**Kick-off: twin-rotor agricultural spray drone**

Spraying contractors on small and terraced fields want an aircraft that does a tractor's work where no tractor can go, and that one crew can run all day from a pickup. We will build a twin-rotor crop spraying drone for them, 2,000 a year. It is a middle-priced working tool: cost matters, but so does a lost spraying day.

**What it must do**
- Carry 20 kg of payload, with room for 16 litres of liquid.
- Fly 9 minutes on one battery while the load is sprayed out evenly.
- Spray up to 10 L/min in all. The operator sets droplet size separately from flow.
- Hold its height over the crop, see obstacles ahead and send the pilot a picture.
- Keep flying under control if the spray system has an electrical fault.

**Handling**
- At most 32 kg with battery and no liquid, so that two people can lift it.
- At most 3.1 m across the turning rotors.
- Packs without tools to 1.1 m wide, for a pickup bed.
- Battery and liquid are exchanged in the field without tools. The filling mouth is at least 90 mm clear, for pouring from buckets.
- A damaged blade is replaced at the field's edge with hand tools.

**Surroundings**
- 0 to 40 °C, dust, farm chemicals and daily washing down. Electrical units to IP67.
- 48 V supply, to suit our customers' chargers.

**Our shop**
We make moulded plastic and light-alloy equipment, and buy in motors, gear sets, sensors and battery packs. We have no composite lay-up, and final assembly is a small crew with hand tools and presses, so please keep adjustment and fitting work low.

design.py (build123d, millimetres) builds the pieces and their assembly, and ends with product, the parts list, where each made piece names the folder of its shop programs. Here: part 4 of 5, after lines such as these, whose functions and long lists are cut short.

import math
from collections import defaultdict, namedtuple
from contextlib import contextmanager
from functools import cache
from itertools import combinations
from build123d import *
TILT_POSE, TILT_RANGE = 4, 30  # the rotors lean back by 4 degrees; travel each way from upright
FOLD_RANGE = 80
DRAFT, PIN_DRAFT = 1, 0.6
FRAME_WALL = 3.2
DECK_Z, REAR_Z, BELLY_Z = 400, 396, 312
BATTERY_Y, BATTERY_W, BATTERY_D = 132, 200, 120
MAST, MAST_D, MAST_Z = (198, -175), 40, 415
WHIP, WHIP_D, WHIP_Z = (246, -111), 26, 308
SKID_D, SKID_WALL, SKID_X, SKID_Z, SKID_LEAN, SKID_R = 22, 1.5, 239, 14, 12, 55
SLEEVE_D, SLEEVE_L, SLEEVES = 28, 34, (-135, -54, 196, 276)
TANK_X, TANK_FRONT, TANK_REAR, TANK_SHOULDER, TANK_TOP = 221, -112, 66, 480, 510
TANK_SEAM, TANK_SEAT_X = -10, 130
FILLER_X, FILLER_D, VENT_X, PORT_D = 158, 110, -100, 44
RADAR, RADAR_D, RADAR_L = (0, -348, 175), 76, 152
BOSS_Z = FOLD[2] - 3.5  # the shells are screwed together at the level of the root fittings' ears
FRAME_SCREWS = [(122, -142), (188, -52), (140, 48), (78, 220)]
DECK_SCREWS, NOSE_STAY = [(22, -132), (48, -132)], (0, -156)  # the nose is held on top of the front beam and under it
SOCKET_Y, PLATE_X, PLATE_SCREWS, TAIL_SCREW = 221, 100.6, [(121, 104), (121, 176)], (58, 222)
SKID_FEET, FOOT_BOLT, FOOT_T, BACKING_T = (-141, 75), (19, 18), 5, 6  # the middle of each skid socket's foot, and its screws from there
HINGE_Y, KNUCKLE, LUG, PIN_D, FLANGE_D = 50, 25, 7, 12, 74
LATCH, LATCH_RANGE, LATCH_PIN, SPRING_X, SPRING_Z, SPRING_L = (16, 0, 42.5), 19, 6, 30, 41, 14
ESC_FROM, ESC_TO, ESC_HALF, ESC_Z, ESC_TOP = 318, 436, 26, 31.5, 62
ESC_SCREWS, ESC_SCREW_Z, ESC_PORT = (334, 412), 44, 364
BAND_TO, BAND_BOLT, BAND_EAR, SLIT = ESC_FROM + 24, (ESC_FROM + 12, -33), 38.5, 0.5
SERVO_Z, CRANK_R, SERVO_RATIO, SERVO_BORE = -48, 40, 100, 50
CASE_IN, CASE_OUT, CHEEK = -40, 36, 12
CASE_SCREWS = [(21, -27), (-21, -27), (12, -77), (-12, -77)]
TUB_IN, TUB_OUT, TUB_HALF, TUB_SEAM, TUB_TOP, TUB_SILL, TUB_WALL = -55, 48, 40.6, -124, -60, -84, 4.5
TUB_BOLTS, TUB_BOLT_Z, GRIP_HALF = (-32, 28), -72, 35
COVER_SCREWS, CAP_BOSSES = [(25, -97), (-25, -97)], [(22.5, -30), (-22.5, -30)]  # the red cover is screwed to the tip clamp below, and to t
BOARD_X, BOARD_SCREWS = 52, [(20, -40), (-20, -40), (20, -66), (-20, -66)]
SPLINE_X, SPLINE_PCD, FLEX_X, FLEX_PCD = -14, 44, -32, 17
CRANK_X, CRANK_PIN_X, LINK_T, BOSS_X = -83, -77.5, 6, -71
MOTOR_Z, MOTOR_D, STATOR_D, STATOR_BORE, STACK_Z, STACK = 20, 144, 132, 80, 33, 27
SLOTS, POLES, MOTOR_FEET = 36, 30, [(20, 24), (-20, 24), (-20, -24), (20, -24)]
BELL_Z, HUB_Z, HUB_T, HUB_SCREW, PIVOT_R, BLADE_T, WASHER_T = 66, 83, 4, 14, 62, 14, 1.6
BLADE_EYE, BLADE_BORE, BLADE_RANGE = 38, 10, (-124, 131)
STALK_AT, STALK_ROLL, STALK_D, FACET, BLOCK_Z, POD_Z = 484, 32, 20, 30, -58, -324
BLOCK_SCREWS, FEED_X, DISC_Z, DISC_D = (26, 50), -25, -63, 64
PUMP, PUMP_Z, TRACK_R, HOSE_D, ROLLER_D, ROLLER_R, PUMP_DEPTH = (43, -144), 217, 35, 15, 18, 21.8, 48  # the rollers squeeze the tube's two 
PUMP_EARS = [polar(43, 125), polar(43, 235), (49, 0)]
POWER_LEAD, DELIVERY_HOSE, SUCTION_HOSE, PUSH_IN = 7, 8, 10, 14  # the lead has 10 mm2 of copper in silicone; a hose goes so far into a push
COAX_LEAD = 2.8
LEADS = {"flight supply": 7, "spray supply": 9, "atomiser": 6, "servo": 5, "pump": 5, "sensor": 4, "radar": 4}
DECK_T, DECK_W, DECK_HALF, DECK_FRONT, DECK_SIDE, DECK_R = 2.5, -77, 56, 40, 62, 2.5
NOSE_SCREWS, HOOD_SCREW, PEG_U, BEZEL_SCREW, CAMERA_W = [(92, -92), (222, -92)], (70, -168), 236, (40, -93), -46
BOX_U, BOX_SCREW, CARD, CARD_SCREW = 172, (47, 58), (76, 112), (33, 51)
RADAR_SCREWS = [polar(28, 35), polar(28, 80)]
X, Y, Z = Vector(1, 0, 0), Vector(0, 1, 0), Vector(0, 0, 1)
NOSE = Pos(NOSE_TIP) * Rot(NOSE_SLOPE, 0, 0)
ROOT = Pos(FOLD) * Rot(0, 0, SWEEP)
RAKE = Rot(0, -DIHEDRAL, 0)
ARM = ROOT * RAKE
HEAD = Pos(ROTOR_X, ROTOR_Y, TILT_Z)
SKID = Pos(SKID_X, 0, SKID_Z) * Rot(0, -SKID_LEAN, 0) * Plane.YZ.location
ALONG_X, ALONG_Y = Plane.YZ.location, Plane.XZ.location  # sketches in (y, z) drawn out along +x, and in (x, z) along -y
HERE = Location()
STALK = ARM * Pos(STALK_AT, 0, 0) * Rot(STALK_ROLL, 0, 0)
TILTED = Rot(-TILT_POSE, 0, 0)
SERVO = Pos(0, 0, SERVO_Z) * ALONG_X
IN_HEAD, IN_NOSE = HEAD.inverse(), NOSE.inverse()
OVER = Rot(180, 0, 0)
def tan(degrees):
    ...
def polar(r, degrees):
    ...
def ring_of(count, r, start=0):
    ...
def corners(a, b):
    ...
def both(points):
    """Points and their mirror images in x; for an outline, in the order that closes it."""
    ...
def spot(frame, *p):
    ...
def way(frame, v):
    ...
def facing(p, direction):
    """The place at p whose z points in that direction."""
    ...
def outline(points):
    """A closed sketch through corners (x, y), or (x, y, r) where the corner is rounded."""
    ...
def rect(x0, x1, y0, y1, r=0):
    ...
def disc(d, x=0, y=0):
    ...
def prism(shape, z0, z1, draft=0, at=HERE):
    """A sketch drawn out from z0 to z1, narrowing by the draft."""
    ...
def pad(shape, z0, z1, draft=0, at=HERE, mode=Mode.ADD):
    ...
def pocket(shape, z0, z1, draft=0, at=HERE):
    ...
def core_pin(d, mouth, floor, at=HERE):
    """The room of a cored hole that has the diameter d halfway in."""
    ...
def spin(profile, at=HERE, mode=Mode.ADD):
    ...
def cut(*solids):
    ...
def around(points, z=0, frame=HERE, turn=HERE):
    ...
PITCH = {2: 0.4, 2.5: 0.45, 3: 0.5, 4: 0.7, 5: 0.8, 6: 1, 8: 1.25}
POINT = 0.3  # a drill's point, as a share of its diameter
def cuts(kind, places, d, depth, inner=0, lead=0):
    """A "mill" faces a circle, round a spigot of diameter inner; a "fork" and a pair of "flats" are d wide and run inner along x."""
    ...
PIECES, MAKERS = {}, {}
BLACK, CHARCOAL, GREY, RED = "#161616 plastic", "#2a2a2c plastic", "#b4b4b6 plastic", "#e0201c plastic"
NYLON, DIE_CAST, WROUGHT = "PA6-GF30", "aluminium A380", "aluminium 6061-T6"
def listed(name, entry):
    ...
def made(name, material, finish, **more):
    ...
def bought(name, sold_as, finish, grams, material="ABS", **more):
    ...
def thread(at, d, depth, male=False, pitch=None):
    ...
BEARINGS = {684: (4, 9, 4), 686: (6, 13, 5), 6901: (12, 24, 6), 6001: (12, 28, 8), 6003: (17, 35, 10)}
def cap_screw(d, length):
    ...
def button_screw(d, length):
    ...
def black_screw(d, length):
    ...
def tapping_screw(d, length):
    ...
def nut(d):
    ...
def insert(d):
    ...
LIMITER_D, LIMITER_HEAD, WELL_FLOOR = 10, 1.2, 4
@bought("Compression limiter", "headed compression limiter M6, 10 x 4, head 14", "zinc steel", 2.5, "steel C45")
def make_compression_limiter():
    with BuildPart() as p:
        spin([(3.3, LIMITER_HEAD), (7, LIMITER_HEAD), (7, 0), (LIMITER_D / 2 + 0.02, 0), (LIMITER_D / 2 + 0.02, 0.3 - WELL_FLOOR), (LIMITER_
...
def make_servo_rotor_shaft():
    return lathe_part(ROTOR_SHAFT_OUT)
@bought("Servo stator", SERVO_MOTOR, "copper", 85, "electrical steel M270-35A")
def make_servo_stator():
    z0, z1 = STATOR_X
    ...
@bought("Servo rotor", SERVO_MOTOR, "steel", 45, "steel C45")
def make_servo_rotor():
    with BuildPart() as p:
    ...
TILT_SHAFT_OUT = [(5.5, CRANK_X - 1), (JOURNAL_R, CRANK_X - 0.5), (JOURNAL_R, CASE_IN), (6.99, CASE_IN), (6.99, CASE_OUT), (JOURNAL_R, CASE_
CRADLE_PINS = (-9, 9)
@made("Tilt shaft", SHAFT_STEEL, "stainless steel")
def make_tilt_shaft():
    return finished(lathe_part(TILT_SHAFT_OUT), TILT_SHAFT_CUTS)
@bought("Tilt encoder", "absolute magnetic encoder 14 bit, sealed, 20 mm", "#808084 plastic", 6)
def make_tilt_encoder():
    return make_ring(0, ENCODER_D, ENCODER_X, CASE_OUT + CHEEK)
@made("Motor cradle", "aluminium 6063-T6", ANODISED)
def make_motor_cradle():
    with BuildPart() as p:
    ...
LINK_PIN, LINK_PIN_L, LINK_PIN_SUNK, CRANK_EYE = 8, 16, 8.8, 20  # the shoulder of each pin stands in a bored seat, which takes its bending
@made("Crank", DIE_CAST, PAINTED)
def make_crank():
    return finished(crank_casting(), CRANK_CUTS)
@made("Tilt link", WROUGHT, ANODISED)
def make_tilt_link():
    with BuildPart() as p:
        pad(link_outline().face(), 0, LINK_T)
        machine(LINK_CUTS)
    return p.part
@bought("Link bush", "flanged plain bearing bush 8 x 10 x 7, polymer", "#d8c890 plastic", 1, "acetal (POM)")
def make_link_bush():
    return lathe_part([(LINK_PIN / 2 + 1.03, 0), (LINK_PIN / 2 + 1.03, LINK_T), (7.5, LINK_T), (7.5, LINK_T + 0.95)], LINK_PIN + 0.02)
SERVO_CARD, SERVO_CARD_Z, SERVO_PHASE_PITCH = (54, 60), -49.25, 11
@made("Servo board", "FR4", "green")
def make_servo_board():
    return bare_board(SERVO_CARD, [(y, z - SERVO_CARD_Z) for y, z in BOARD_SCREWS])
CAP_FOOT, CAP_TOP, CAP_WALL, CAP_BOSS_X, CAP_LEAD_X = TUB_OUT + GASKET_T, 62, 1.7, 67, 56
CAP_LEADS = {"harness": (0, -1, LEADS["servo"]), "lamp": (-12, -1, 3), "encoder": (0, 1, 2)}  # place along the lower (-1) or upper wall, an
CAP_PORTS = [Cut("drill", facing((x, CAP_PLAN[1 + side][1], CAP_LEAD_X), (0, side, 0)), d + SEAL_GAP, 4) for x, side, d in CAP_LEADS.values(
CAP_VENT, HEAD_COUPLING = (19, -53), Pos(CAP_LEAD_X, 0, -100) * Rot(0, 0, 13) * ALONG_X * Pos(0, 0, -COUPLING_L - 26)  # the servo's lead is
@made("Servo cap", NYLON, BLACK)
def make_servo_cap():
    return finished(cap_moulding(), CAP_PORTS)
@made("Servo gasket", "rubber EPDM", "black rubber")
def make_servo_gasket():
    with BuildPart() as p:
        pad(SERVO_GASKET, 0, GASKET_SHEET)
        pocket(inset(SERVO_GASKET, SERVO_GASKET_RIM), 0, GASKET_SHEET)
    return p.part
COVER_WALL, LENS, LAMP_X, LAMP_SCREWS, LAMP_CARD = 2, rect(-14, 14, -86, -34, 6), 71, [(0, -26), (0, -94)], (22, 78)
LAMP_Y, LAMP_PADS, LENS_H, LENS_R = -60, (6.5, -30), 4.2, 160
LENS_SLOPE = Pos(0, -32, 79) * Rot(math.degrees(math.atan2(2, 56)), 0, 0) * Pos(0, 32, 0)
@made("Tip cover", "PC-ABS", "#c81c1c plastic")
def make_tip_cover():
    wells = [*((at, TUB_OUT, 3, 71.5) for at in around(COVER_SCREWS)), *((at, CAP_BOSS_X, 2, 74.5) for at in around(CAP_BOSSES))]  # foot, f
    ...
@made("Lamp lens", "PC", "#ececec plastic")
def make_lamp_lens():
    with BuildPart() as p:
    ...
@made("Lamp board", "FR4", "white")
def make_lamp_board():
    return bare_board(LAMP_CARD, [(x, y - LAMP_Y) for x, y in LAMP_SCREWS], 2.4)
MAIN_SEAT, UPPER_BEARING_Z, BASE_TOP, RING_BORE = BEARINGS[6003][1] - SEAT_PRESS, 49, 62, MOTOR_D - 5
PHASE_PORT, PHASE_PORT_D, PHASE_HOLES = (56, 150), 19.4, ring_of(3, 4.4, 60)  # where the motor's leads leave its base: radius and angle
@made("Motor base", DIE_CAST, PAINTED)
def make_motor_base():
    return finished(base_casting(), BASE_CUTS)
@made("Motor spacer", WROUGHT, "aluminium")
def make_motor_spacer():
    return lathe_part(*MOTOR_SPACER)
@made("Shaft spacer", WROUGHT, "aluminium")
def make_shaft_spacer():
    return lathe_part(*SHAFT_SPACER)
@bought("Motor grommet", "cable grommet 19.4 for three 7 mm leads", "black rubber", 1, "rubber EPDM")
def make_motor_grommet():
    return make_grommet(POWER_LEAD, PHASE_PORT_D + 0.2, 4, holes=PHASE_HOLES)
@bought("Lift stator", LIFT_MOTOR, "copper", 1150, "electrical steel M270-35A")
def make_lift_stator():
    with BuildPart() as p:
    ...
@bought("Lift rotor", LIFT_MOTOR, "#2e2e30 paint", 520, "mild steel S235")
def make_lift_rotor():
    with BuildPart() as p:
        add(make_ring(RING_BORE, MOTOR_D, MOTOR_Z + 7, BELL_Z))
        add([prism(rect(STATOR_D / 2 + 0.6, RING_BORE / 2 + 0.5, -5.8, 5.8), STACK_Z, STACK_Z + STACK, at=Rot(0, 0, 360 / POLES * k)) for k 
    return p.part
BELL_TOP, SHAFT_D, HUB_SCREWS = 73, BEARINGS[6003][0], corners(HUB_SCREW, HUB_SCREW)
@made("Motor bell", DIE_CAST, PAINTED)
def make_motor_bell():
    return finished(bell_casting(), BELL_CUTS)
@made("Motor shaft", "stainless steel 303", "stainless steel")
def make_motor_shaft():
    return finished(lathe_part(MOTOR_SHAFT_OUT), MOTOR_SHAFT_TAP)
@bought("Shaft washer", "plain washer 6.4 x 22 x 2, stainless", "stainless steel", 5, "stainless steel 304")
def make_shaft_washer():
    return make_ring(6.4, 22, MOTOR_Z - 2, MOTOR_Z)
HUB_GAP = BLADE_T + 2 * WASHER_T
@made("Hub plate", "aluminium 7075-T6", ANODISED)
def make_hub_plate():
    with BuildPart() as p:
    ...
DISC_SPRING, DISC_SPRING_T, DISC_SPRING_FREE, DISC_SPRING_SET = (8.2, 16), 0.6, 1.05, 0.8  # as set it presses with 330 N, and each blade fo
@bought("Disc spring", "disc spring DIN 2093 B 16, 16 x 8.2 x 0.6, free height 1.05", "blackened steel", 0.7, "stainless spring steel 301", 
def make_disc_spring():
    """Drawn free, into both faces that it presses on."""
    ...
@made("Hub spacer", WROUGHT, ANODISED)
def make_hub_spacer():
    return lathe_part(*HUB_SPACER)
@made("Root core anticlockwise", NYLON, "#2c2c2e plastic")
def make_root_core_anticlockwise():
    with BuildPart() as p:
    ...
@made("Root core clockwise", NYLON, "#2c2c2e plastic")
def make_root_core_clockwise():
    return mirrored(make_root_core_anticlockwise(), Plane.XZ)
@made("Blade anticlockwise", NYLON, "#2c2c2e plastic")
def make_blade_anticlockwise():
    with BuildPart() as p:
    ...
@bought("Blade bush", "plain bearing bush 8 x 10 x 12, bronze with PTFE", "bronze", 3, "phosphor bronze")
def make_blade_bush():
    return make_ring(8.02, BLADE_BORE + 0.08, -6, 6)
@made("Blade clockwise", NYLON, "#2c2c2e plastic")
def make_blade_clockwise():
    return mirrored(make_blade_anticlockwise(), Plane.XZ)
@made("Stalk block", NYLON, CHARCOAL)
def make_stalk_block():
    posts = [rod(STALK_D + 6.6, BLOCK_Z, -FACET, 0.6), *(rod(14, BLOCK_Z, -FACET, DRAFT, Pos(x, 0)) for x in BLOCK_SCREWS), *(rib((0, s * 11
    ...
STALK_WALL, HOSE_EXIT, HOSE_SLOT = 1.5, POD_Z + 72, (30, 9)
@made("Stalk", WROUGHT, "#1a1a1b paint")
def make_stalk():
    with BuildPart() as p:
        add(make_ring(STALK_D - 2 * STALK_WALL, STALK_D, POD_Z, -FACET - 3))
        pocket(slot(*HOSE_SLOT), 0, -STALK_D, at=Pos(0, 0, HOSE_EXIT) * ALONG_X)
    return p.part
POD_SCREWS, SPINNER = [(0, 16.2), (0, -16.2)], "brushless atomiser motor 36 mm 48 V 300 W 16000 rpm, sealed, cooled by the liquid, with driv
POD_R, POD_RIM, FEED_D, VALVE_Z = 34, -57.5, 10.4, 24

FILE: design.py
# All the liquid enters a groove round the top of the motor, under an O-ring, and runs down a jacket 0.3 to 0.6 wide, which 0.6 L/min fill: 25 W of loss warm the motor by 3 K
SPINNER_R, JACKET, FEED_GROOVE, RING_GROOVE = 18.5, (18.7, 19.15), (16, -14, -21), (17.55, -10, -12)  # the pod's bore at top and bottom; each groove's floor and sides
FEED_FLOOR, FEED_HOLE = -16.5, facing((-15.5, 0, -21), (1, 0, -1))  # the feed ends in a hole that is drilled from inside the skirt
POD_CUTS = cuts("ream", Pos(FEED_X, 0, 4), 5, 10) + cuts("drill", FEED_HOLE, 4, 13)


@cache
def pod_moulding():
    with BuildPart() as p:
        spin([(6, -3), (6, 0), (STALK_D / 2 + 0.03, 0), (STALK_D / 2 + 0.3, 26), (12.6, 26), (13, 0), (21, 0, 1), (22, -48), (POD_R, -55), (POD_R, POD_RIM), (POD_R - 2, POD_RIM), (POD_R - 2.1, POD_RIM + 1), (JACKET[1], -49.3), (JACKET[0], -3)])
        pad(disc(10, FEED_X), -54, 4, 0.6)
        wing = prism([(11.5, 0), (20, 0), (12.4, 25), (11.5, 25)], -2, 2, at=ALONG_Y) & prism(rect(-30, 30, -1.4, 1.4), 0, 27, 0.6)
        add([Rot(0, 0, 120 * k) * wing for k in range(3)])
        cut(core_pin(4.4, 4, FEED_FLOOR, Pos(FEED_X, 0)))
        pocket(disc(5.6, FEED_X), -57, FEED_FLOOR - 2.5, PIN_DRAFT)
        for c in POD_SCREWS:
            pocket(disc(3.4, *c), 0, -3)
    return p.part


@made("Atomiser pod", NYLON, BLACK)
def make_atomiser_pod():
    return finished(pod_moulding(), POD_CUTS)


@made("Feed cone", NYLON, BLACK)
def make_feed_cone():
    """It gathers the liquid under the motor's jacket, and lets it out close round the disc's hub"""
    r, lip = FEED_D / 2, POD_R - 2.2
    with BuildPart() as p:
        spin([(POD_R, POD_RIM), (POD_R, POD_RIM - 1.6), (lip - 3, POD_RIM - 1.6), (r + 1, POD_RIM - 3.3), (r, POD_RIM - 3.3), (r, POD_RIM - 2.2), (r + 1, POD_RIM - 1.7),
              (lip - 2, POD_RIM), (lip - 1.2, POD_RIM + 0.8), (lip - 0.2, POD_RIM + 0.8), (lip, POD_RIM)])
    return p.part


@bought("Atomiser motor", SPINNER, "#505054 paint", 160, WROUGHT, threads=[thread(at, 3, 6) for at in around(POD_SCREWS, -3)])
def make_atomiser_motor():
    with BuildPart() as p:
        spin([(0, -3), (SPINNER_R, -3), (SPINNER_R, -44), (8, -47), (3.1, -47), (3.1, -30), (0, -30)])
        for floor, top, bottom in (RING_GROOVE, FEED_GROOVE):
            spin(rect(floor, SPINNER_R + 1, bottom, top), mode=Mode.SUBTRACT)
        for c in POD_SCREWS:
            pocket(disc(3, *c), -3, -9)
    return p.part


@listed("Jacket O-ring", {"bought": "ORING 35x1.5", "material": "rubber FKM", "finish": "black rubber"})
def make_jacket_o_ring():
    with BuildPart() as p:
        revolve(ALONG_Y * disc(1.5, 18.25), Axis.Z)
    return p.part


@bought("Atomiser motor shaft", SPINNER, "stainless steel", 8, "stainless steel 304", threads=[thread(Pos(0, 0, DISC_Z - 2), 4, 7, True)])
def make_atomiser_motor_shaft():
    with BuildPart() as p:
        spin([(0, -30.1), (3, -30.1), (3, -52), (2, -52), (2, DISC_Z - 9), (0, DISC_Z - 9)])
        pocket(rect(1.5, 3, -2, 2), -52, DISC_Z - 9)
    return p.part


@made("Atomiser disc", "acetal (POM)", BLACK)
def make_atomiser_disc():
    with BuildPart() as p:
        spin([(0, -52), (4, -52), (4.2, DISC_Z), (DISC_D / 2, DISC_Z), (DISC_D / 2, DISC_Z - 2), (0, DISC_Z - 2)])
        add([prism(rect(11, DISC_D / 2 - 0.5, -0.6, 0.6), DISC_Z, DISC_Z + 1.6, at=Rot(0, 0, 15 * k)) for k in range(24)])
        pocket((disc(4.26) - outline(rect(1.63, 3, -2, 2))).face(), DISC_Z - 2, -52, PIN_DRAFT)
    return p.part


@bought("Anti-drip valve", "anti-drip check valve 0.3 bar, push-in for 8 mm tube", BLACK, 14, "PP")
def make_anti_drip_valve():
    with BuildPart() as p:
        spin([(1.7, -5), (2.3, -5), (2.54, -4), (2.54, 4), (6, 4), (7.5, 8), (7.5, VALVE_Z - 2), (6.5, VALVE_Z), (6.5, VALVE_Z + PUSH_IN), (DELIVERY_HOSE / 2, VALVE_Z + PUSH_IN), (DELIVERY_HOSE / 2, VALVE_Z), (1.7, VALVE_Z)])
    return p.part


# ---------------------------------------------------------------- putting it together
PLACES, BODIES, JOINS, STEPS = defaultdict(list), defaultdict(list), [], [[]]
PARTS, LEFT, RIGHT = {}, 1, -1  # PARTS: (side, role) -> the copy that plays it


class Bench:
    """Places the pieces of one side, in their order of assembly. Places and ways are given for the left side."""

    def __init__(self, side=LEFT):
        self.side, self.name = side, "left" if side == LEFT else "right"

    def point(self, v):
        return [round(self.side * v.X, 4), round(v.Y, 4), round(v.Z, 4)]

    def axis(self, v):
        return [round(v.X, 6), round(self.side * v.Y, 6), round(self.side * v.Z, 6)]

    def body(self, link):
        return link if link in ("frame", "tank", "battery") else f"{self.name} {link}"

    def copy(self, piece, at, link, flip):
        piece = piece if isinstance(piece, str) else piece[self.side == RIGHT]
        PLACES[piece].append(at if self.side == LEFT else flip_x(at, flip))
        BODIES[self.body(link)].append(name := f"{piece}-{len(PLACES[piece])}")
        return name

    def step(self, names, come, travel, **more):
        STEPS[-1].append({"put": names, "from": self.point(come), "travel": travel, **more})

    def put(self, piece, at, link="frame", come=None, travel=60, flip="x", to=None, by="press", role=None, like=None):
        """One copy, or one at each place of a list. It comes along its own z unless told otherwise, and may be joined to another.
        like: the place of a piece that is turned round for the right side, not mirrored, and that this one goes with."""
        places = at if isinstance(at, list) else [at]
        if like and self.side == RIGHT:
            places = [like * flip_x(like.inverse() * place) for place in places]
        names = [self.copy(piece, place, link, flip) for place in places]
        self.step(names, come or way(places[0], Z), travel)
        JOINS.extend([name, to, by] for name in names if to)
        PARTS[self.side, role] = names[0]
        return names if isinstance(at, list) else names[0]

    def unit(self, pieces, at, links, come, travel=60, flip="x"):
        """The fixed and the moving part of something that is bought as one."""
        names = [self.copy(piece, at, link, flip) for piece, link in zip(pieces, links)]
        self.step(names, come, travel)
        return names

    @contextmanager
    def group(self, title, come, travel):
        STEPS.append([])
        yield
        steps = STEPS.pop()
        STEPS[-1].append({"group": self.body(title), "steps": steps})
        self.step(["@" + self.body(title)], come, travel)


JOINTS, STOPS, LOOPS, COUPLES, DRIVES, SPRINGS, LIMBS = [], [], [], [], [], [], []


def hinge(b, name, on, moves, at, axis, **more):
    JOINTS.append({"name": b.body(name), "type": "hinge", "on": b.body(on), "moves": b.body(moves), "at": b.point(at), "axis": b.axis(axis), **more})
    return b.body(name)


def drive(joint, by, rated, peak, rpm):
    DRIVES.append({"joint": joint, "by": by, "rated": rated, "peak": peak, "speed": 6 * rpm, "brake": False})


def fit_bearing(b, number, at, inner, outer, come, seat=None, by="press"):
    """Without a seat, its outer ring floats."""
    rings = b.unit(bearing(number), at, (inner, outer), come)
    JOINS.extend([[rings[1], seat, by]] if seat else [])
    return rings[0]


def fit_skid(b, lower):
    b.put("Skid backing plate", [SKID * foot * Pos(0, 0, FRAME_WALL) for foot in FEET], come=Z, to=lower, by="glue", travel=90)
    with b.group("skid", way(SKID, -Y), 80):
        skid = b.put("Skid", SKID, flip="z")
        for y in SLEEVES:
            JOINS.append([name := b.copy("Skid sleeve", Pos(SKID_X, y, SKID_Z) * ALONG_Y, "frame", "x"), skid, "press"])
            STEPS[-1].append({"put": [name], "along": skid})
        for end, piece in ((0, "Front skid socket"), (-1, "Rear skid socket")):
            b.put(piece, SKID, come=way(SKID * leg_end(end), -Z), flip="z")
            b.put(button_screw(5, 40), SKID * LEG_BOLTS[end] * Pos(0, 0, 16))
            b.put(nut(5), SKID * LEG_BOLTS[end] * OVER * Pos(0, 0, 16))
    b.put(button_screw(5, 14), [at * Pos(0, 0, FOOT_T) for at in SKID_BOLTS], travel=16)
    b.put(("Battery guide left", "Battery guide right"), HERE, come=-Z)
    b.put(tapping_screw(4.2, 13), around(PLATE_SCREWS, BELLY_Z - GUIDE_T, turn=OVER))


def fit_sockets(b, size, use, sold_as, places, wall, travel=20):
    """Sockets from inside and their nuts from outside; the places lie on the wall's outer face."""
    b.put(panel_socket(size, use, sold_as), [at * Pos(0, 0, -wall) for at in places], come=way(places[0], -Z), travel=travel)
    b.put(panel_nut(size), places, travel=20)


COAX = "SMA", "Coax", "SMA bulkhead socket with seal and coaxial lead, IP67"


def fit_pump(b):
    at = Pos(*PUMP, PUMP_Z)
    motor = b.unit(("Pump motor", "Pump motor shaft"), at, ("frame", "pump rotor"), -Z, flip="y")
    b.put(button_screw(5, 10), around(PUMP_FEET, PUMP_LENGTH - PUMP_FLANGE, at, OVER), travel=110)
    b.put("Pump housing", at, come=-Z, flip="y")
    b.put(button_screw(3, 8), around(PUMP_FACE, -3, at, OVER))
    b.put("Pump spider", at * Pos(0, 0, SPIDER_Z), "pump rotor", -Z, flip="y")
    b.put(WIDE_WASHER, under := at * Pos(0, 0, SPIDER_Z - SPIDER_T) * OVER, "pump rotor")
    b.put(button_screw(5, 10), under * Pos(0, 0, WIDE_T), "pump rotor")
    for k, place in enumerate(around(ROLLERS, SPIDER_Z - SPIDER_T, at, OVER), 1):
        with b.group(link := f"pump roller {k}", -Z, 40):
            roller = b.put("Pump roller", place * Pos(0, 0, ROLLER_FLOAT / 2 + 0.4), link)
            b.put("Roller bush", place * Pos(0, 0, ROLLER_FLOAT / 2), link, Z, 30, to=roller)
        b.put(shoulder_screw(ROLLER_PIN, ROLLER_PIN_L), place * Pos(0, 0, ROLLER_PIN_L - ROLLER_PIN_SUNK), "pump rotor")
        hinge(b, f"pump roller {k}", "pump rotor", f"pump roller {k}", place.position, Z)
    with b.group("pump tube", -Z, 40):
        tube = b.put("Pump tube", at * Pos(0, 0, TUBE_Z), flip="y")
        for piece, s, turn in (("Delivery elbow", 1, HERE), ("Suction elbow", -1, OVER)):
            b.put(piece, at * Pos(ELBOW_X, s * TUBE_R, TUBE_Z) * turn, come=X, flip="y", to=tube)
    b.put("Pump cover", at, come=-Z, flip="y")
    b.put(tapping_screw(2.9, 9.5), around(PUMP_EARS, -PUMP_DEPTH - 2.5, at, OVER))
    drive(hinge(b, "pump", "frame", "pump rotor", at.position, -Z), motor, 1.4, 4, 450)


def fit_lift_motor(b):
    at, up = HEAD * TILTED, way(TILTED, Z)
    with b.group("lift motor", up, 60):
        base = b.put("Motor base", at, "cradle")
        b.put("Motor grommet", at * Pos(*polar(*PHASE_PORT), MOTOR_Z + 0.5) * OVER, "cradle", travel=10, flip="y", to=base)
        stator = b.put("Lift stator", at, "cradle", to=base, by="glue", role="stator")
        rings = [fit_bearing(b, 6003, at * Pos(0, 0, UPPER_BEARING_Z), "rotor", "cradle", -up, base)]
        b.put("Motor spacer", at, "cradle", -up)
        b.put("Shaft spacer", at, "rotor", -up)
        rings += [fit_bearing(b, 6003, at * Pos(0, 0, MOTOR_Z), "rotor", "cradle", -up, base, "glue")]
        with b.group("bell", up, 70):
            bell = b.put("Motor bell", at, "rotor")
            shaft = b.put("Motor shaft", at, "rotor", travel=70, to=bell)
            rotor = b.put("Lift rotor", at, "rotor", -up, to=bell, by="glue")
        JOINS.extend([ring, shaft, "press"] for ring in rings)
        b.put("Shaft washer", at, "rotor", -up)
        b.put(button_screw(6, 12), at * Pos(0, 0, MOTOR_Z - 2) * OVER, "rotor")
    b.put(cap_screw(5, 14), around(MOTOR_FEET, MOTOR_Z - 5, at, OVER), "cradle", travel=20)
    drive(hinge(b, "rotor", "cradle", "rotor", at.position, up), [stator, rotor], 16, 25, 2500)  # at the peak the phases take 220 A, and the rotors lift 1.6 times the budgeted 48 kg


def fit_servo(b):
    at, turned_at, face = HEAD * SERVO, HEAD * Pos(0, 0, SERVO_Z) * TILTED * ALONG_X, HEAD * ALONG_X
    cheek = b.put("Inner cheek", HEAD, "arm", flip="y")
    rings = [fit_bearing(b, 6001, at * Pos(0, 0, OUTPUT_BEARINGS[0]), "crank", "arm", X, cheek)]
    b.put("Output spacer", at, "arm")
    with b.group("output shaft", X, 80):  # a tube anvil backs the first bearing's inner ring through the seal's empty bore, and stops the shaft's end
        output = b.put("Output shaft", turned_at, "crank")
        rings += [fit_bearing(b, 6001, at * Pos(0, 0, OUTPUT_BEARINGS[1]), "crank", "arm", -X, cheek, "glue")]
    flex = b.put("Flexspline", turned_at, "crank")
    b.put(cap_screw(4, 8), around(ring_of(6, FLEX_PCD / 2, 30), FLEX_X + 2.4, turned_at), "crank")
    case = b.put("Servo case", HEAD, "arm", X, 100, "y")
    b.put(button_screw(4, 12), around(CASE_SCREWS, CASE_IN - CHEEK_T, face, OVER), "arm")
    b.put("Shaft seal", at * Pos(0, 0, BOSS_X), "arm", -X, to=cheek)  # pressed flush from outside, over a sleeve that covers the cross hole
    b.put("Circular spline", at, "arm")  # the case's bore centres it
    b.put(cap_screw(3, 12), around(ring_of(6, SPLINE_PCD / 2), SPLINE_X + 6, at), "arm")
    with b.group("servo rotor", X, 80):
        shaft = b.put("Servo rotor shaft", at, "servo rotor")
        wave = b.put("Wave generator", at, "servo rotor", -X, to=shaft, by="glue")
        pilot = fit_bearing(b, 684, at * Pos(0, 0, FLEX_X - 4), "servo rotor", "crank", -X, output, "glue")
        rotor = b.put("Servo rotor", at, "servo rotor", to=shaft, by="glue")
        tail = fit_bearing(b, 686, at * Pos(0, 0, CASE_OUT), "servo rotor", "arm", X)
    stator = b.put("Servo stator", at, "arm", to=case, by="glue")
    tilt = [fit_bearing(b, 6001, face * Pos(0, 0, CASE_IN - 8), "cradle", "arm", X, cheek)]
    with b.group("cradle", X, 160):
        cradle = b.put("Motor cradle", HEAD * TILTED, "cradle")
        fit_lift_motor(b)
        pivot = b.put("Tilt shaft", HEAD * TILTED * ALONG_X, "cradle", travel=130)
        b.put(spring_pin(24), around([(x, 0) for x in CRADLE_PINS], -12, HEAD * TILTED * ALONG_Y), "cradle", travel=30, to=cradle)
        tilt += [fit_bearing(b, 6901, face * Pos(0, 0, CASE_OUT), "cradle", "arm", X)]
    with b.group("outer cheek", X, 60):
        cheek = b.put("Outer cheek", HEAD, "arm", flip="y")
        b.put("Lead grommet", face * Pos(*LEAD_PORT, CASE_OUT + CHEEK_T), "arm", travel=20, to=cheek)
        for place, number in ((face, 6901), (at, 686)):
            b.put(wave_washer(number), place * Pos(0, 0, CASE_OUT + BEARINGS[number][2]), "arm", -X, 20)
    JOINS.extend([ring, on, "press"] for some, on in ((rings, output), ((pilot, tail), shaft), (tilt, pivot)) for ring in some)
    b.put(button_screw(4, 12), around(CASE_SCREWS, CASE_OUT + CHEEK_T, face), "arm")
    b.put(MAGNET, at * Pos(0, 0, ROTOR_SHAFT_OUT[-1][1]), "servo rotor", to=shaft, by="glue")
    b.put(MAGNET, face * Pos(0, 0, TILT_SHAFT_OUT[-1][1]), "cradle", to=pivot, by="glue")
    b.put("Tilt encoder", face, "arm", to=cheek, by="glue")
    b.put("Servo gasket", face * Pos(0, SERVO_CARD_Z, TUB_OUT + (GASKET_T - GASKET_SHEET) / 2), "arm")
    b.put("Servo board", face * Pos(0, SERVO_CARD_Z, BOARD_X), "arm")
    with b.group("servo cap", X, 40):
        cap = b.put("Servo cap", face, "arm")
        b.put("Vent patch", face * Pos(*CAP_VENT, CAP_TOP), "arm", to=cap, by="glue", like=face)
        for port in CAP_PORTS:
            b.put(cable_seal(round(port.d - SEAL_GAP, 1)), face * port.at, "arm", travel=10, to=cap, like=face)
    b.put(SEALING_WASHER, around(BOARD_SCREWS, CAP_TOP, face), "arm")
    b.put(button_screw(3, 16), around(BOARD_SCREWS, CAP_TOP + SEALING_T, face), "arm")
    eyes = []
    for link, centre in (("crank", turned_at), ("cradle", HEAD * TILTED * ALONG_X)):  # on both heads the cranks point to the rear, clear of the speed controller
        crank = b.put("Crank", centre, link, -X, flip="y")
        b.put(spring_pin(22), centre * CRANK_PIN * Pos(0, 0, -11), link, way(centre * CRANK_PIN, -Z if link == "cradle" else Z), 24, to=crank)
        eyes.append(centre * Pos(CRANK_R, 0, CRANK_X - LINK_T - 1))
    with b.group("link", -X, 30):
        link = b.put("Tilt link", Pos(eyes[1].position) * ALONG_X, "link")
        b.put("Link bush", eyes, "link", to=link)
    for eye, link in zip(eyes, ("crank", "cradle")):
        b.put(shoulder_screw(LINK_PIN, LINK_PIN_L), eye * OVER * Pos(0, 0, LINK_PIN_L - LINK_PIN_SUNK - LINK_T - 1), link)
    span = [TILT_POSE - TILT_RANGE, TILT_POSE + TILT_RANGE]
    servo = hinge(b, "tilt servo", "arm", "crank", at.position, X, range=span)
    hinge(b, "tilt", "arm", "cradle", HEAD.position, X, range=span)
    hinge(b, "link", "crank", "link", eyes[0].position, X, range=[-span[1], -span[0]])
    LOOPS.append({"between": [b.body("link"), b.body("cradle")], "at": b.point(eyes[1].position), "axis": [1, 0, 0]})
    COUPLES.append({"follows": hinge(b, "servo rotor", "arm", "servo rotor", at.position, X), "drive": servo, "ratio": -SERVO_RATIO, "between": [wave, flex], "unit": True})
    drive(servo, [stator, rotor], 7.8, 21, 30)  # the reducer's rating; and the motor's 0.3 N m, to which the board limits it, after the reducer's losses


def fit_tip_cover(b):
    at = HEAD * ALONG_X
    with b.group("tip cover", X, 50):
        cover = b.put("Tip cover", at, "arm")
        b.put("Lamp lens", at * LENS_SLOPE, "arm", to=cover, by="weld")
        b.put("Lamp board", at * Pos(0, LAMP_Y, LAMP_X - 4 - BOARD_T), "arm", -X)
        b.put(tapping_screw(2.2, 6.5), around(LAMP_SCREWS, LAMP_X - 4 - BOARD_T, at, OVER), "arm")
    b.put(button_screw(3, 8), around(COVER_SCREWS, TUB_OUT + 3, at), "arm")
    b.put(tapping_screw(2.9, 8), around(CAP_BOSSES, CAP_BOSS_X + 2, at), "arm")


def fit_speed_controller(b):
    with b.group("speed controller", way(ARM, Z), 60):
        b.put("Speed controller case", ARM, "arm", flip="y")
        b.put("Phase grommet", ARM, "arm", way(ARM, -Z), 30, "y")
        b.put("Gap pad", ARM * Pos(ESC_MID, 0, ESC_CARD_Z + MODULE_H + (GAP_PAD_T - GAP_PAD_SHEET) / 2), "arm", way(ARM, -Z), 30, "y")
        b.put("Speed controller", ARM * Pos(ESC_MID, 0, ESC_CARD_Z) * Rot(0, 180, 0) * Rot(0, 0, 180), "arm", flip="y")
        b.put(button_screw(3, 6), around(ESC_CARD_SCREWS, ESC_CARD_Z - BOARD_T, ARM * Pos(ESC_MID, 0, 0), OVER), "arm")
        floor = b.put("Speed controller floor", ARM, "arm", way(ARM, -Z), flip="y")
        b.put(button_screw(3, 6), around(ESC_FEET, ESC_Z - 2, ARM, OVER), "arm")
        b.put("Arm grommet", ARM * Pos(ESC_PORT, 0, ESC_Z - 2), "arm", way(ARM, -Z), 30, to=floor)
    halves = ("Controller clamp rear", "Controller clamp front")
    for pair, s in ((halves, 1), (halves[::-1], -1)):
        b.put(pair, ARM, "arm", way(ARM, Y * s), flip="y")
        b.put(button_screw(3, 8), [ARM * Pos(x, 0, ESC_SCREW_Z) * Rot(-90 * s, 0, 0) * Pos(0, 0, ESC_HALF + 3.1) for x in ESC_SCREWS], "arm")
    bolt = ARM * ALONG_Y * Pos(*BAND_BOLT)
    b.put(button_screw(3, 12), bolt * Pos(0, 0, 4), "arm")
    b.put(nut(3), bolt * OVER * Pos(0, 0, 4), "arm")


def fit_atomiser(b):
    pod, up = STALK * Pos(0, 0, POD_Z), way(STALK, Z)
    block = b.put("Stalk block", STALK, "arm", -up, flip="y")
    b.put(button_screw(4, 8), around([(x, 0) for x in BLOCK_SCREWS], -FACET - 3, STALK, OVER), "arm")
    with b.group("atomiser", -up, 60):
        shell = b.put("Atomiser pod", pod, "arm", flip="y")
        with b.group("atomiser motor", -up, 70):
            motor = b.unit(("Atomiser motor", "Atomiser motor shaft"), pod, ("arm", "disc"), -up, 70, "y")
            b.put("Jacket O-ring", pod * Pos(0, 0, sum(RING_GROOVE[1:]) / 2), "arm", travel=20)
        b.put(button_screw(3, 8), around(POD_SCREWS, 0, pod), "arm")
        b.put("Feed cone", pod, "arm", -up, to=shell, by="weld")
        b.put("Atomiser disc", pod, "disc", -up, flip="y")
        b.put(nut(4), pod * OVER * Pos(0, 0, 2 - DISC_Z), "disc")
        b.put("Anti-drip valve", pod * Pos(FEED_X, 0, 0), "arm", to=shell)
        stalk = b.put("Stalk", STALK, "arm", flip="y", to=shell, by="glue")
    JOINS.append([stalk, block, "glue"])
    drive(hinge(b, "atomiser", "arm", "disc", pod.position, up), motor, 0.18, 0.22, 16000)  # 5 L/min at the rim's 54 m/s take 0.143 N m


def fit_propeller(b):
    at, up = HEAD * TILTED * Rot(0, 0, 90), way(TILTED, Z)
    top = HUB_Z + HUB_T + HUB_GAP
    pivots = [at * Rot(0, 0, 180 * k) * Pos(PIVOT_R, 0, HUB_Z + HUB_T) for k in (0, 1)]
    with b.group("propeller", up, 40):
        b.put("Hub plate", at * Pos(0, 0, HUB_Z), "rotor")
        b.put(FRICTION_WASHER, pivots, "rotor")
        blades = []
        for k, place in enumerate(pivots, 1):
            with b.group(link := f"blade {k}", up, 60):
                core = b.put(("Root core anticlockwise", "Root core clockwise"), eye := place * Pos(0, 0, HUB_GAP / 2), link, flip="y")
                blades.append(b.put(("Blade anticlockwise", "Blade clockwise"), eye, link, flip="y", to=core, by="overmould"))
                b.put("Blade bush", eye, link, travel=20, to=blades[-1])
        washers = b.put(FRICTION_WASHER, [place * Pos(0, 0, HUB_GAP - WASHER_T) for place in pivots], "rotor")
        b.put("Hub spacer", around(HUB_SCREWS, HUB_Z + HUB_T, at), "rotor")
        b.put("Hub plate", at * Pos(0, 0, top), "rotor")
        b.put("Disc spring", [place * Pos(0, 0, HUB_GAP + HUB_T) for place in pivots], "rotor")
        b.put(shoulder_screw(8, 25), [place * Pos(0, 0, HUB_GAP + HUB_T + DISC_SPRING_SET) for place in pivots], "rotor")  # its shoulder ends 1 mm inside the lower plate
        b.put(WASHER, [place * OVER * Pos(0, 0, HUB_T) for place in pivots], "rotor")
        b.put(nut(6), [place * OVER * Pos(0, 0, HUB_T + WASHER_T) for place in pivots], "rotor")  # a spanner holds it from the side; a key from above sets the blade's friction, or draws the screw
    b.put(button_screw(5, 35), around(HUB_SCREWS, top + HUB_T, at), "rotor")
    for k, (place, blade, washer) in enumerate(zip(pivots, blades, washers), 1):
        hinge(b, f"blade {k} fold", "rotor", f"blade {k}", place.position, up, range=BLADE_RANGE, holds_by=[washer, blade])

def fit_arm(b):
    along, latch, pin = way(ARM, X), ROOT * Pos(LATCH), ROOT * Pos(0, HINGE_Y, 0)
    with b.group("arm", way(ROOT, X), 80):
        tube = b.put("Arm tube", ARM, "arm", flip="y")
        fitting = b.put(("Arm fitting left", "Arm fitting right"), ROOT, "arm", -along, to=tube, by="glue")
        clamp = b.put(("Tip clamp left", "Tip clamp right"), HEAD, "arm", along, to=tube, by="glue")
        for at in tube_screws(ROOT * TUBE_BOLT) + tube_screws(ARM * TIP_BOLT):
            b.put(black_screw(5, TUBE_SCREW), at, "arm", travel=20)
        b.put("Stalk grommet", STALK * Pos(0, 0, TUB_WALL - FACET), "arm", travel=8, to=clamp)
        b.put(coupling("servo"), HEAD * HEAD_COUPLING, "arm", Z)
        with b.group("tilt head", Z, 60):
            fit_servo(b)
        for turn in (ALONG_Y, ALONG_Y * OVER):
            b.put(WASHER, seats := [HEAD * Pos(x, 0, TUB_BOLT_Z) * turn * Pos(0, 0, TUB_FACE + 0.06) for x in TUB_BOLTS], "arm")
            b.put(button_screw(6, 16), [seat * Pos(0, 0, WASHER_T) for seat in seats], "arm")
        fit_tip_cover(b)
        fit_speed_controller(b)
        fit_atomiser(b)
    spring = b.put("Latch spring", ROOT * Pos(SPRING_X, 0, SPRING_Z + 1), "arm", travel=30)
    lever = b.put("Latch lever", latch, "latch", travel=30, flip="y")
    b.put("Latch pin", latch * ALONG_Y, "arm", travel=30, to=fitting)
    screw = b.put("Lock screw", point := ROOT * LOCK_SEAT[0].at * Pos(0, 0, -LOCK_SEAT[0].depth - POINT * LOCK_SEAT[0].d), "lock screw", travel=14)
    b.put("Hinge pin", pin * Pos(0, 0, LUG_Z + LUG + 0.1), "arm", travel=80, to=fitting)
    b.put("Pin clip", pin * Pos(0, 0, LUG_Z + LUG - PIN_GRIP - 0.95) * Rot(0, 0, -90), "arm", way(ROOT, Y), 20, "y")
    undone = {b.body("lock"): 360 * LOCK_TURNS}
    lock = hinge(b, "latch", "arm", "latch", latch.position, way(ROOT, Y), range=[0, LATCH_RANGE], after=undone)
    JOINTS.append({"name": b.body("lock"), "type": "screw", "on": b.body("latch"), "moves": b.body("lock screw"), "at": b.point(point.position), "axis": b.point(way(point, Z)), "pitch": PITCH[LOCK_D], "range": [0, 360 * LOCK_TURNS]})
    fold = hinge(b, "fold", "frame", "arm", pin.position, Z, range=[0, FOLD_RANGE], after={**undone, lock: LATCH_RANGE}, holds_by=[screw, PARTS[b.side, "root"]])
    STOPS.extend({"joint": joint, "at": at, "between": pair} for joint, at, pair in ((fold, 0, [fitting, PARTS[b.side, "root"]]), (fold, FOLD_RANGE, [fitting, PARTS[b.side, "root"]]),
                                                                                    (lock, 0, [lever, fitting]), (lock, LATCH_RANGE, [lever, fitting])))
    SPRINGS.append({"copy": spring, "from": [b.body("arm"), b.point(spot(ROOT, SPRING_X, 0, SPRING_Z + 1))], "to": [b.body("latch"), b.point(spot(ROOT, SPRING_X, 0, SPRING_Z + SPRING_L - 0.2))]})


def fit_frame(b, sides):
    lower = b.put("Lower frame", HERE)
    b.put(insert(5), around(HUNG, BELLY_Z, turn=OVER), to=lower)
    b.put("Compression limiter", around(ROOT_SPOTS, BOSS_Z - WELL_FLOOR, turn=OVER), travel=90, to=lower)
    fit_sockets(b, *COAX, whips := around(both([WHIP]), WHIP_Z, turn=OVER), FRAME_WALL, 90)
    for side in sides:
        fit_skid(side, lower)
        fit_pump(side)
        with side.group("root", Z, 80):
            root = side.put(("Root fitting left", "Root fitting right"), ROOT, role="root")
            for turn in (HERE, OVER):
                side.put("Hinge bush", ROOT * Pos(0, HINGE_Y, 0) * turn * Pos(0, 0, KNUCKLE), to=root)
            side.put("Root grommet", ROOT * ALONG_X * Pos(0, 0, ROOT_END) * OVER, travel=20, to=root)
            with side.group("couplings", way(ROOT, X), 60):
                holder = side.put("Coupling holder", ROOT * ALONG_X * Pos(0, 0, HOLDER_X))
                for kind, _, c in ROOT_LEADS.values():
                    side.put(coupling(kind), ROOT * ALONG_X * Pos(*c, COUPLING_X), to=holder)
            JOINS.append([holder, root, "press"])
    b.put("Tail grommet", Pos(0, TAIL_SCREW[1], BELLY_Z + FRAME_WALL), to=lower)
    with b.group("tail", -Z, 40):
        b.put("Tail frame", HERE)
        b.put("Terrain radar", Pos(0, TAIL_SCREW[1], TERRAIN_Z), travel=230)
        b.put(button_screw(3, 12), around(TERRAIN_SCREWS, TAIL_Z, Pos(0, TAIL_SCREW[1]), OVER))
    b.put(tapping_screw(4.2, 13), around(both([TAIL_SCREW]), BELLY_Z - 3, turn=OVER))
    with b.group("upper frame", Z, 80):
        upper = b.put("Upper frame", HERE, role="upper frame")
        b.put(insert(6), around(ROOT_SPOTS, BOSS_Z + 7, turn=OVER), to=upper)
        b.put(insert(5), around(both(FRAME_SCREWS), BOSS_Z, turn=OVER), to=upper)
        b.put(insert(5), around(both(DECK_SCREWS), DECK_Z), to=upper)
        fit_sockets(b, *COAX, masts := around(both([MAST]), MAST_Z), FRAME_WALL, 70)
        b.put("Battery socket", socket := Pos(0, SOCKET_Y, REAR_Z), come=-Z)
        b.put(button_screw(4, 12), around(SOCKET_SCREWS, 0, socket))
    b.put(cap_screw(6, 20), around(ROOT_SPOTS, BOSS_Z - WELL_FLOOR - LIMITER_HEAD, turn=OVER), travel=90)  # limiter, root fitting and insert are clamped metal to metal
    b.put(cap_screw(5, 12), around(both(FRAME_SCREWS), BOSS_Z - WELL_FLOOR, turn=OVER), travel=90)
    b.put("Satellite antenna", masts)
    b.put("Radio antenna", whips)


HUB_BOX, CONTROLLER_BOX = NOSE * Pos(0, BOX_U, DECK_W - GASKET_T) * Rot(0, 180, 0), NOSE * Pos(0, BOX_U, DECK_W + DECK_T + GASKET_T)


def hub_plug(x, y, turn):
    return HUB_BOX * Pos(-x, y, HUB_H - HUB_WALL + PANELS["M12"].barrel) * Rot(0, 0, turn)


def controller_plug(size, port):
    return CONTROLLER_BOX * port * Pos(0, 0, PANELS[size].barrel - CONTROLLER_WALL)


def fit_card(b, board, box, screw):
    b.put(board, card := box * Pos(0, 0, CARD_Z) * Rot(0, 180, 0))
    b.put(screw, around(corners(*CARD_SCREW), BOARD_T, card))


def fit_boxes(b):
    b.put("Inertial unit", imu := NOSE * Pos(0, BOX_U + IMU_Y, DECK_W + DECK_T))
    b.put(button_screw(3, 6), around(IMU_SCREWS, -DECK_T, imu, OVER))
    for box in (CONTROLLER_BOX, HUB_BOX):
        b.put("Box gasket", box * Pos(0, 0, -(GASKET_T + GASKET_SHEET) / 2))
    with b.group("flight controller", way(NOSE, Z), 50):
        case = b.put("Flight controller case", CONTROLLER_BOX)
        b.put("Vent patch", CONTROLLER_BOX * CONTROLLER_VENT, to=case, by="glue")
        fit_sockets(b, *COAX, [CONTROLLER_BOX * at for at in ANTENNA_PORTS], CONTROLLER_WALL)
        fit_sockets(b, "M8", "Camera", "M8 panel socket with seal and lead, 4 poles, IP67", [CONTROLLER_BOX * CAMERA_PORT], CONTROLLER_WALL)
        fit_card(b, "Flight controller board", CONTROLLER_BOX, cap_screw(3, 6))
    with b.group("hub", way(NOSE, -Z), 50):
        b.put("Hub cover", HUB_BOX)
        for name, x, y, _ in HUB_SOCKETS:
            b.put(hub_socket(name), HUB_BOX * Pos(-x, y, HUB_H - HUB_WALL) * Rot(0, 0, 180 - first_pin(name, x)), come=way(HUB_BOX, -Z), travel=40)
        fit_card(b, "Hub board", HUB_BOX, tapping_screw(2.9, 8))
        b.put(panel_nut("M12"), [HUB_BOX * Pos(-x, y, HUB_H) for _, x, y, _ in HUB_SOCKETS], travel=20)  # the board's holes clock each socket; its pins are soldered when its nut is tight
    b.put(cap_screw(4, 14), around(corners(*BOX_SCREW), 3, HUB_BOX))
    for name, *place in HUB_SOCKETS:
        b.put(lead_plug("M12", name.capitalize(), f"M12 angled plug, {HUB_KEYS[name]}, IP67", LEADS[name], True), hub_plug(*place), travel=40)
    b.put(lead_plug("SMA", "Coax", "SMA plug, sealed", COAX_LEAD), [controller_plug("SMA", at) for at in ANTENNA_PORTS], travel=12)
    b.put(lead_plug("M8", "Camera", "M8 plug, 4 poles, IP67", LEADS["sensor"]), controller_plug("M8", CAMERA_PORT), travel=12)


def fit_nose(b, sides):
    back = way(NOSE, Y)
    with b.group("nose", -Y, 120):
        deck = b.put("Nose deck", NOSE)
        for s in (1, -1):
            b.put("Clinch nut M4", [NOSE * facing((s * DECK_SIDE, u, w), (-s, 0, 0)) for u, w in NOSE_SCREWS], travel=20, to=deck)
        with b.group("bezel", -back, 40):
            b.put("Bezel", NOSE)
            b.put("Camera", camera := NOSE * Pos(0, CAMERA_U, CAMERA_W) * FORWARD, come=back)
            b.put(tapping_screw(2.9, 9.5), around([(s * CAMERA_SCREW, 0) for s in (1, -1)], -2, camera, OVER))
        b.put(tapping_screw(3.5, 13), [NOSE * facing((x, DECK_FRONT, w), Y) for x, w in both([BEZEL_SCREW])], travel=20)
        fit_boxes(b)
        with b.group("radar", -Z, 90):
            housing = b.put("Radar housing", radar := Pos(RADAR) * ALONG_X)
            b.put("Obstacle radar", radar, travel=160, to=housing, by="glue")
            b.put("Radar cap", radar, to=housing, by="weld")
        for side in sides:
            side.put(("Nose left", "Nose right"), HERE, come=X, travel=110)
            side.put(button_screw(4, 8), around(NOSE_SCREWS, DECK_SIDE + DECK_T + NOSE_WALL, NOSE * ALONG_X))
            side.put(tapping_screw(2.9, 9.5), around(RADAR_SCREWS, RADAR_L / 2 + 2, radar))
    b.put(button_screw(5, 10), around(both(DECK_SCREWS), DECK_Z + DECK_T))
    b.put(button_screw(5, 10), Pos(*NOSE_STAY, BELLY_Z - STAY_T) * OVER, travel=160)
    b.put("Hood", NOSE, travel=220)
    for side in sides:
        side.put(tapping_screw(3.5, 13), NOSE * HOOD_SEAT * Pos(0, 0, 0.3))


def fit_payload(b):
    with b.group("spray tank", Z, 400):
        tank = b.put("Tank", HERE, "tank", role="tank")
        b.put("Filler neck", FILLER * Pos(0, 0, FILLER_Z), "tank", to=tank, by="weld")
        for at in (VENT * Pos(0, 0, VENT_Z), OUTLET * Pos(0, 0, OUTLET_Z) * OVER):
            b.put("Port neck", at, "tank", to=tank, by="weld")
        b.put("Tank foot", HERE, "tank", -Z, to=tank, by="weld")
        b.put("Outlet valve", OUTLET, "tank", -Z)
        b.put("Level sensor", VENT * Pos(0, 0, VENT_Z), "tank", travel=430)
        b.put("Sensor nut", VENT * Pos(0, 0, VENT_Z), "tank")
        b.put("Cap seal", FILLER * Pos(0, 0, FILLER_Z), "tank")
        b.put("Filler cap", FILLER * Pos(0, 0, FILLER_Z), "tank")
    battery, bumper = b.unit(("Battery", "Battery bumper"), HERE, ("battery", "battery"), Z, 360)
    JOINS.append([bumper, battery, "glue"])  # the pack is sold with its bumper on
    for name, copy, at, lift in (("tank", tank, (0, TANK_SEAM, DECK_Z), 380), ("battery", battery, (0, BATTERY_Y, REAR_Z), 340)):  # the tank's two hoses and its sensor's plug are pulled first
        catch = b.put("Spring catch", CATCHES[name], come=way(CATCHES[name], X), travel=20)
        b.put(tapping_screw(3.5, 13), around(CATCH_SCREWS, CATCH_SEAT, CATCHES[name]))
        LIMBS.append({"name": f"{name} catch", "of": catch, "box": [[0, -CATCH_HALF - 1, CATCH_FOOT + 2], [15, CATCH_HALF + 1, BARB_Z + 29]], "at": b.point(spot(CATCHES[name], CATCH_GAP + CATCH_T / 2, 0, CATCH_FOOT + 2)),
                      "axis": b.axis(way(CATCHES[name], Y)), "range": [0, CATCH_RANGE]})
        JOINTS.append({"name": f"{name} lift", "type": "slide", "on": "frame", "moves": name, "at": at, "axis": [0, 0, 1], "range": [0, lift], "comes_out": True, "after": {f"{name} catch": CATCH_RANGE},
                       "holds_by": "hand"})  # lifted by its handle, it sinks back on its seat, where the catch snaps over its barb
        STOPS.append({"joint": f"{name} lift", "at": 0, "between": [copy, PARTS[LEFT, "upper frame"]]})


SIDES = [Bench(LEFT), Bench(RIGHT)]
fit_frame(SIDES[0], SIDES)
fit_nose(SIDES[0], SIDES)
for bench in SIDES:
    fit_arm(bench)
    fit_propeller(bench)
fit_payload(SIDES[0])

def copies(piece):
    return [at * MAKERS[piece]() for at in PLACES[piece]]


CABLES = []
VENT_SPOTS = [tuple(spot(Pos(*polar(*PHASE_PORT)) * OVER, *PHASE_HOLES[k], 0))[:2] for k in (2, 1, 0)]
LANES = {"atomiser": 41, "servo": 48, "pump": 54, "sensor": 54, "supply": HUB_X}  # how far from the middle each lead runs along under the hub


def cable(b, d, *stretches, finish="black rubber"):
    """A cable round the given corners, with bends of three diameters' radius; each stretch is (link, frame, corners)."""
    route = [(link, spot(frame, *c)) for link, frame, points in stretches for c in points]
    heading = lambda k: (route[k + 1][1] - route[k][1]).normalized()
    through = [(*route[0], heading(0))]
    for k, (link, corner) in enumerate(route[1:-1], 1):
        lead = max(3.1 * d * tan(heading(k - 1).get_angle(heading(k)) / 2), 1)
        through += [(link, corner - heading(k - 1) * lead, heading(k - 1)), (link, corner + heading(k) * lead, heading(k))]
    through.append((*route[-1], heading(len(route) - 2)))
    CABLES.append({"d": d, "finish": finish, "through": [[b.body(link), b.point(at), b.point(along)] for link, at, along in through]})


def from_hub(row, along=None):
    """Out of a plug's boot to its lane, and in that lane so far along the hub."""
    x, y, z = HUB_X, HUB_ROWS[row], HUB_H - HUB_WALL + PANELS["M12"].barrel + PLUG_END
    turn, lane = 0 if row == "supply" else BOOT_ANGLE, LANES[row]
    aside = [(-lane, y + (lane - x) / tan(turn), z)] if turn else []
    return [("frame", hub_plug(x, y, turn), [(0, BOOT_L, PLUG_END)]), ("frame", HUB_BOX, aside + ([(-lane, along, z)] if along else []))]


def from_battery(z):
    """Out of an end of the battery's socket, and forward between the wells and the frame's side."""
    return [(30, SOCKET_Y - 5, z), (44, SOCKET_Y - 5, z), (68, 204, z), (116, 204, z), (173, 96, z)]


def through_fold(b, name, d, inboard, corner, outboard, **more):
    """One lead through the root's grommet to its coupling, and another on from there; three loose turns in the tube hold 160 mm, of which folding the arm draws 80 at most."""
    kind, (y0, z0), (y, z) = ROOT_LEADS[name]
    sunk = PUSH_IN if kind == "hose" else 0
    cable(b, d, *inboard, ("frame", ROOT, [(corner, y0, z0), (ROOT_END + 22, y0, z0), (COUPLING_X - 12, y, z), (COUPLING_X + sunk, y, z)]), **more)
    coil = [(54 + 10 * k, *polar(17.5, math.degrees(math.atan2(z, y)) + 45 * k)) for k in range(25)]
    level = spot(RAKE.inverse(), 12, y, z).Z
    cable(b, d, ("frame", ROOT, [(COUPLING_X + COUPLING_L - sunk, y, z)]), ("arm", ROOT, [(12, y, z)]), ("arm", ARM, [(34, y, level), *coil]), *outboard, **more)


def wire_lift_motor(b):
    for name, z, finish in (("plus", SOCKET_LEADS[0], "#b01818 rubber"), ("minus", SOCKET_LEADS[1], "black rubber")):
        y = ROOT_LEADS[name][1][0]
        through_fold(b, name, POWER_LEAD, [("frame", HERE, [*from_battery(z), (173, -84, z)])], -152,
                     [("arm", ARM, [(320, y, 8), (ESC_PORT + 3, y, 8), (ESC_PORT + 3, y, ESC_CARD_Z - BOARD_T)])], finish=finish)
    for k, z in enumerate(PHASE_Z):
        turn = spot(IN_HEAD * ARM, ESC_TO + 17.4 + 0.2 * (z - PHASE_Z[0]), 0, z)
        cable(b, POWER_LEAD, ("arm", ARM, [(ESC_TO - 13, 0, z)]), ("arm", HEAD, [tuple(turn), (-59.5, 76 - 8 * k, turn.Z - 6), (-57, 72 - 8 * k, -42)]),
              ("cradle", HEAD * TILTED, [(*VENT_SPOTS[k], 0), (*VENT_SPOTS[k], STACK_Z - 4)]))


def wire_head(b):
    s, plug = b.side, HEAD * HEAD_COUPLING
    through_fold(b, "servo", LEADS["servo"], [*from_hub("servo", 102), ("frame", HERE, [(116, -156, 355), (158, -156, 362)])], -136,
                 [("arm", ARM, [(320, -9, -7), (428, -7, -7)]), ("arm", plug, [(0, 0, -10), (0, 0, 0)])])
    cable(b, LEADS["servo"], ("arm", plug, [(0, 0, COUPLING_L)]), ("arm", HEAD, [(CAP_LEAD_X, 0, HEAD_COUPLING.position.Z), (CAP_LEAD_X, 0, -77)]))
    cable(b, 3, ("arm", plug, [(0, 3, 0), (0, 3, -16)]), ("arm", HEAD, [(-46, -10, -112)]), ("arm", ARM, [(424, -2, 13), (ESC_PORT - 4, 0, 16), (ESC_PORT - 4, 0, ESC_CARD_Z - BOARD_T)]))
    for k, (y, z) in zip((1, 0, -1), LEAD_HOLES):
        y, z = LEAD_PORT[0] + y, LEAD_PORT[1] + z
        cable(b, 1.6, ("arm", HEAD, [(STATOR_X[1] + 3, y, z + 3), (29, y, z), (CASE_OUT + 8, y, z), (BOARD_X, k * SERVO_PHASE_PITCH, LEAD_PORT[1])]))
    cable(b, 2, ("arm", HEAD, [(CASE_OUT + CHEEK, 0, -5), (CAP_LEAD_X, 0, -5), (CAP_LEAD_X, 0, -20), (BOARD_X + BOARD_T + 0.8, 0, -24)]))
    y, (x, z) = s * CAP_LEADS["lamp"][0], (LAMP_X - 5.5 - BOARD_T, LAMP_Y + LAMP_PADS[1])
    cable(b, 3, ("arm", HEAD, [(BOARD_X + BOARD_T + 1.5, y, -74), (CAP_LEAD_X, y, -79), (CAP_LEAD_X, y, -110), (x, s * LAMP_PADS[0], -110), (x, s * LAMP_PADS[0], z)]))


def wire_spray(b):
    x, y = HOSE_PORT
    low, high = PUMP_Z + TUBE_Z - ELBOW_SEAT, PUMP_Z + TUBE_Z + ELBOW_SEAT
    cable(b, SUCTION_HOSE, ("frame", OUTLET, [(TAP_X, PUSH_IN - TAP_END, TAP_Z), (TAP_X, -105, TAP_Z)]), ("frame", HERE, [(14, -128, 104), (x, y - 2 * TUBE_R, 134), (x, y - 2 * TUBE_R, low)]))
    through_fold(b, "hose", DELIVERY_HOSE, [("frame", HERE, [(x, y, high), (x, y, 370), (152, -118, 370)])], -134,
                 [("arm", ARM, [(320, 2, -12), (420, 3, -9)]), ("arm", STALK, [(-3.1, 0, 0), (-3.1, 0, HOSE_EXIT + 13), (FEED_X, 0, HOSE_EXIT - 13), (FEED_X, 0, POD_Z + VALVE_Z)])])
    through_fold(b, "atomiser", LEADS["atomiser"], [*from_hub("atomiser", 113), ("frame", HERE, [(116, -156, 364), (156, -150, 370)])], -136,
                 [("arm", ARM, [(320, 14, -4), (385, 13, -1), (408, 8, 8), (440, 2, 9)]), ("arm", STALK, [(4.1, 0, 9), (4.1, 0, POD_Z + 40), (0, 0, POD_Z + 14), (0, 0, POD_Z - 3)])])
    cable(b, LEADS["pump"], *from_hub("pump"), ("frame", HERE, [(PUMP[0], -190, PUMP_LEAD_Z), (PUMP[0], PUMP[1] - 21, PUMP_LEAD_Z)]))


def wire_antennas(b):
    behind = PANELS["SMA"].behind + FRAME_WALL
    runs = [[(80, -160, 372), (134, -164, 372), (160, -178, 368), (*MAST, 368), (*MAST, MAST_Z - behind)],
            [(80, -163, 366), (134, -168, 360), (160, -166, 346), (*WHIP, 346), (*WHIP, WHIP_Z + behind)]]
    for x, port, run in zip(ANTENNA_X, ANTENNA_PORTS, runs):
        cable(b, COAX_LEAD, ("frame", controller_plug("SMA", port), [(0, 0, PLUG_END), (0, 0, PLUG_END + 9)]), ("frame", HERE, [(x + 7, -166, 372), (x + 14, run[0][1] + 5, run[0][2]), *run]))


def wire_body(left, right):
    for b, name in ((left, "flight supply"), (right, "spray supply")):
        cable(b, LEADS[name], *from_hub("supply", 123.5), ("frame", HERE, [(174, -124, SOCKET_LEADS[2]), *from_battery(SOCKET_LEADS[2])[::-1]]))
    cable(left, LEADS["sensor"], *from_hub("sensor", 90), ("frame", HERE, [(LANES["sensor"], -109.5, 344), (171, -109.5, 344), (173, 96, 344), (112, 206, 344), (66, 206, 342), (0, TAIL_SCREW[1], 336), (0, TAIL_SCREW[1], TERRAIN_Z + 22)]))
    x, y = SENSOR_PORT
    cable(right, LEADS["sensor"], *from_hub("sensor", 90),
          ("frame", HERE, [(LANES["sensor"], y, 344), (-x, y, 346), (-x, y, TANK_SHOULDER + 2), (-x + 8, -83, TANK_TOP + 1), (-VENT_X, -60, TANK_TOP + 2), (-VENT_X, -53, VENT_Z + SENSOR_PLUG[1]), (-VENT_X, TANK_SEAM - SENSOR_PLUG[0] + 0.3, VENT_Z + SENSOR_PLUG[1])]))
    cable(left, LEADS["sensor"], ("frame", NOSE, [(0, CAMERA_U + 22, CAMERA_W), (0, CAMERA_U + 30, CAMERA_W)]), ("frame", controller_plug("M8", CAMERA_PORT), [(0, 0, PLUG_END + 8), (0, 0, PLUG_END)]))
    cable(left, LEADS["sensor"], ("frame", Pos(RADAR) * ALONG_X, [(*polar(r, 58), RADAR_SEAM - 6) for r in (SENSOR_D / 2, 54)]), ("frame", hub_plug(*HUB_SOCKETS[-1][1:]), [(0, y, PLUG_END) for y in (BOOT_L + 14, BOOT_L)]))
    cable(left, 6, ("frame", NOSE, [(*DECK_PORT, DECK_W - GASKET_T - CARD_Z + 7), (*DECK_PORT, DECK_W + DECK_T + GASKET_T + CARD_Z - 7)]))
    cable(left, 1.2, ("frame", CONTROLLER_BOX, [(0, BOX_PLAN[0][1] + CONTROLLER_WALL + PANELS["M8"].behind + 0.2, PORT_Z - 3.2), (*CAMERA_SOCKET, PORT_Z - 3.2), (*CAMERA_SOCKET, CARD_Z - BOARD_T - 4.2)]))
    cable(left, 2, ("frame", CONTROLLER_BOX, [(-12, IMU_Y + 8, 2), (-IMU_SOCKET[0], IMU_SOCKET[1], 2), (-IMU_SOCKET[0], IMU_SOCKET[1], CARD_Z - BOARD_T - 4.2)]))


for bench in SIDES:
    for wire in (wire_lift_motor, wire_head, wire_spray, wire_antennas):
        wire(bench)
wire_body(*SIDES)
if __name__ == "__main__":
    assembly = Compound(children=[
        *copies("Upper frame"),  # Upper frame
        *copies("Lower frame"),  # Lower frame
        *copies("Skid backing plate"),  # Skid backing plate
        *copies("Tail frame"),  # Tail frame
        *copies("Battery guide left"),  # Battery guide left
        *copies("Battery guide right"),  # Battery guide right
        *copies("Spring catch"),  # Spring catch
        *copies("Skid"),  # Skid
        *copies("Skid sleeve"),  # Skid sleeve
        *copies("Front skid socket"),  # Front skid socket
        *copies("Rear skid socket"),  # Rear skid socket
        *copies("Hood"),  # Hood
        *copies("Nose left"),  # Nose left
        *copies("Nose right"),  # Nose right
        *copies("Bezel"),  # Bezel
        *copies("Nose deck"),  # Nose deck
        *copies("Flight controller case"),  # Flight controller case
        *copies("Hub cover"),  # Hub cover
        *copies("Box gasket"),  # Box gasket
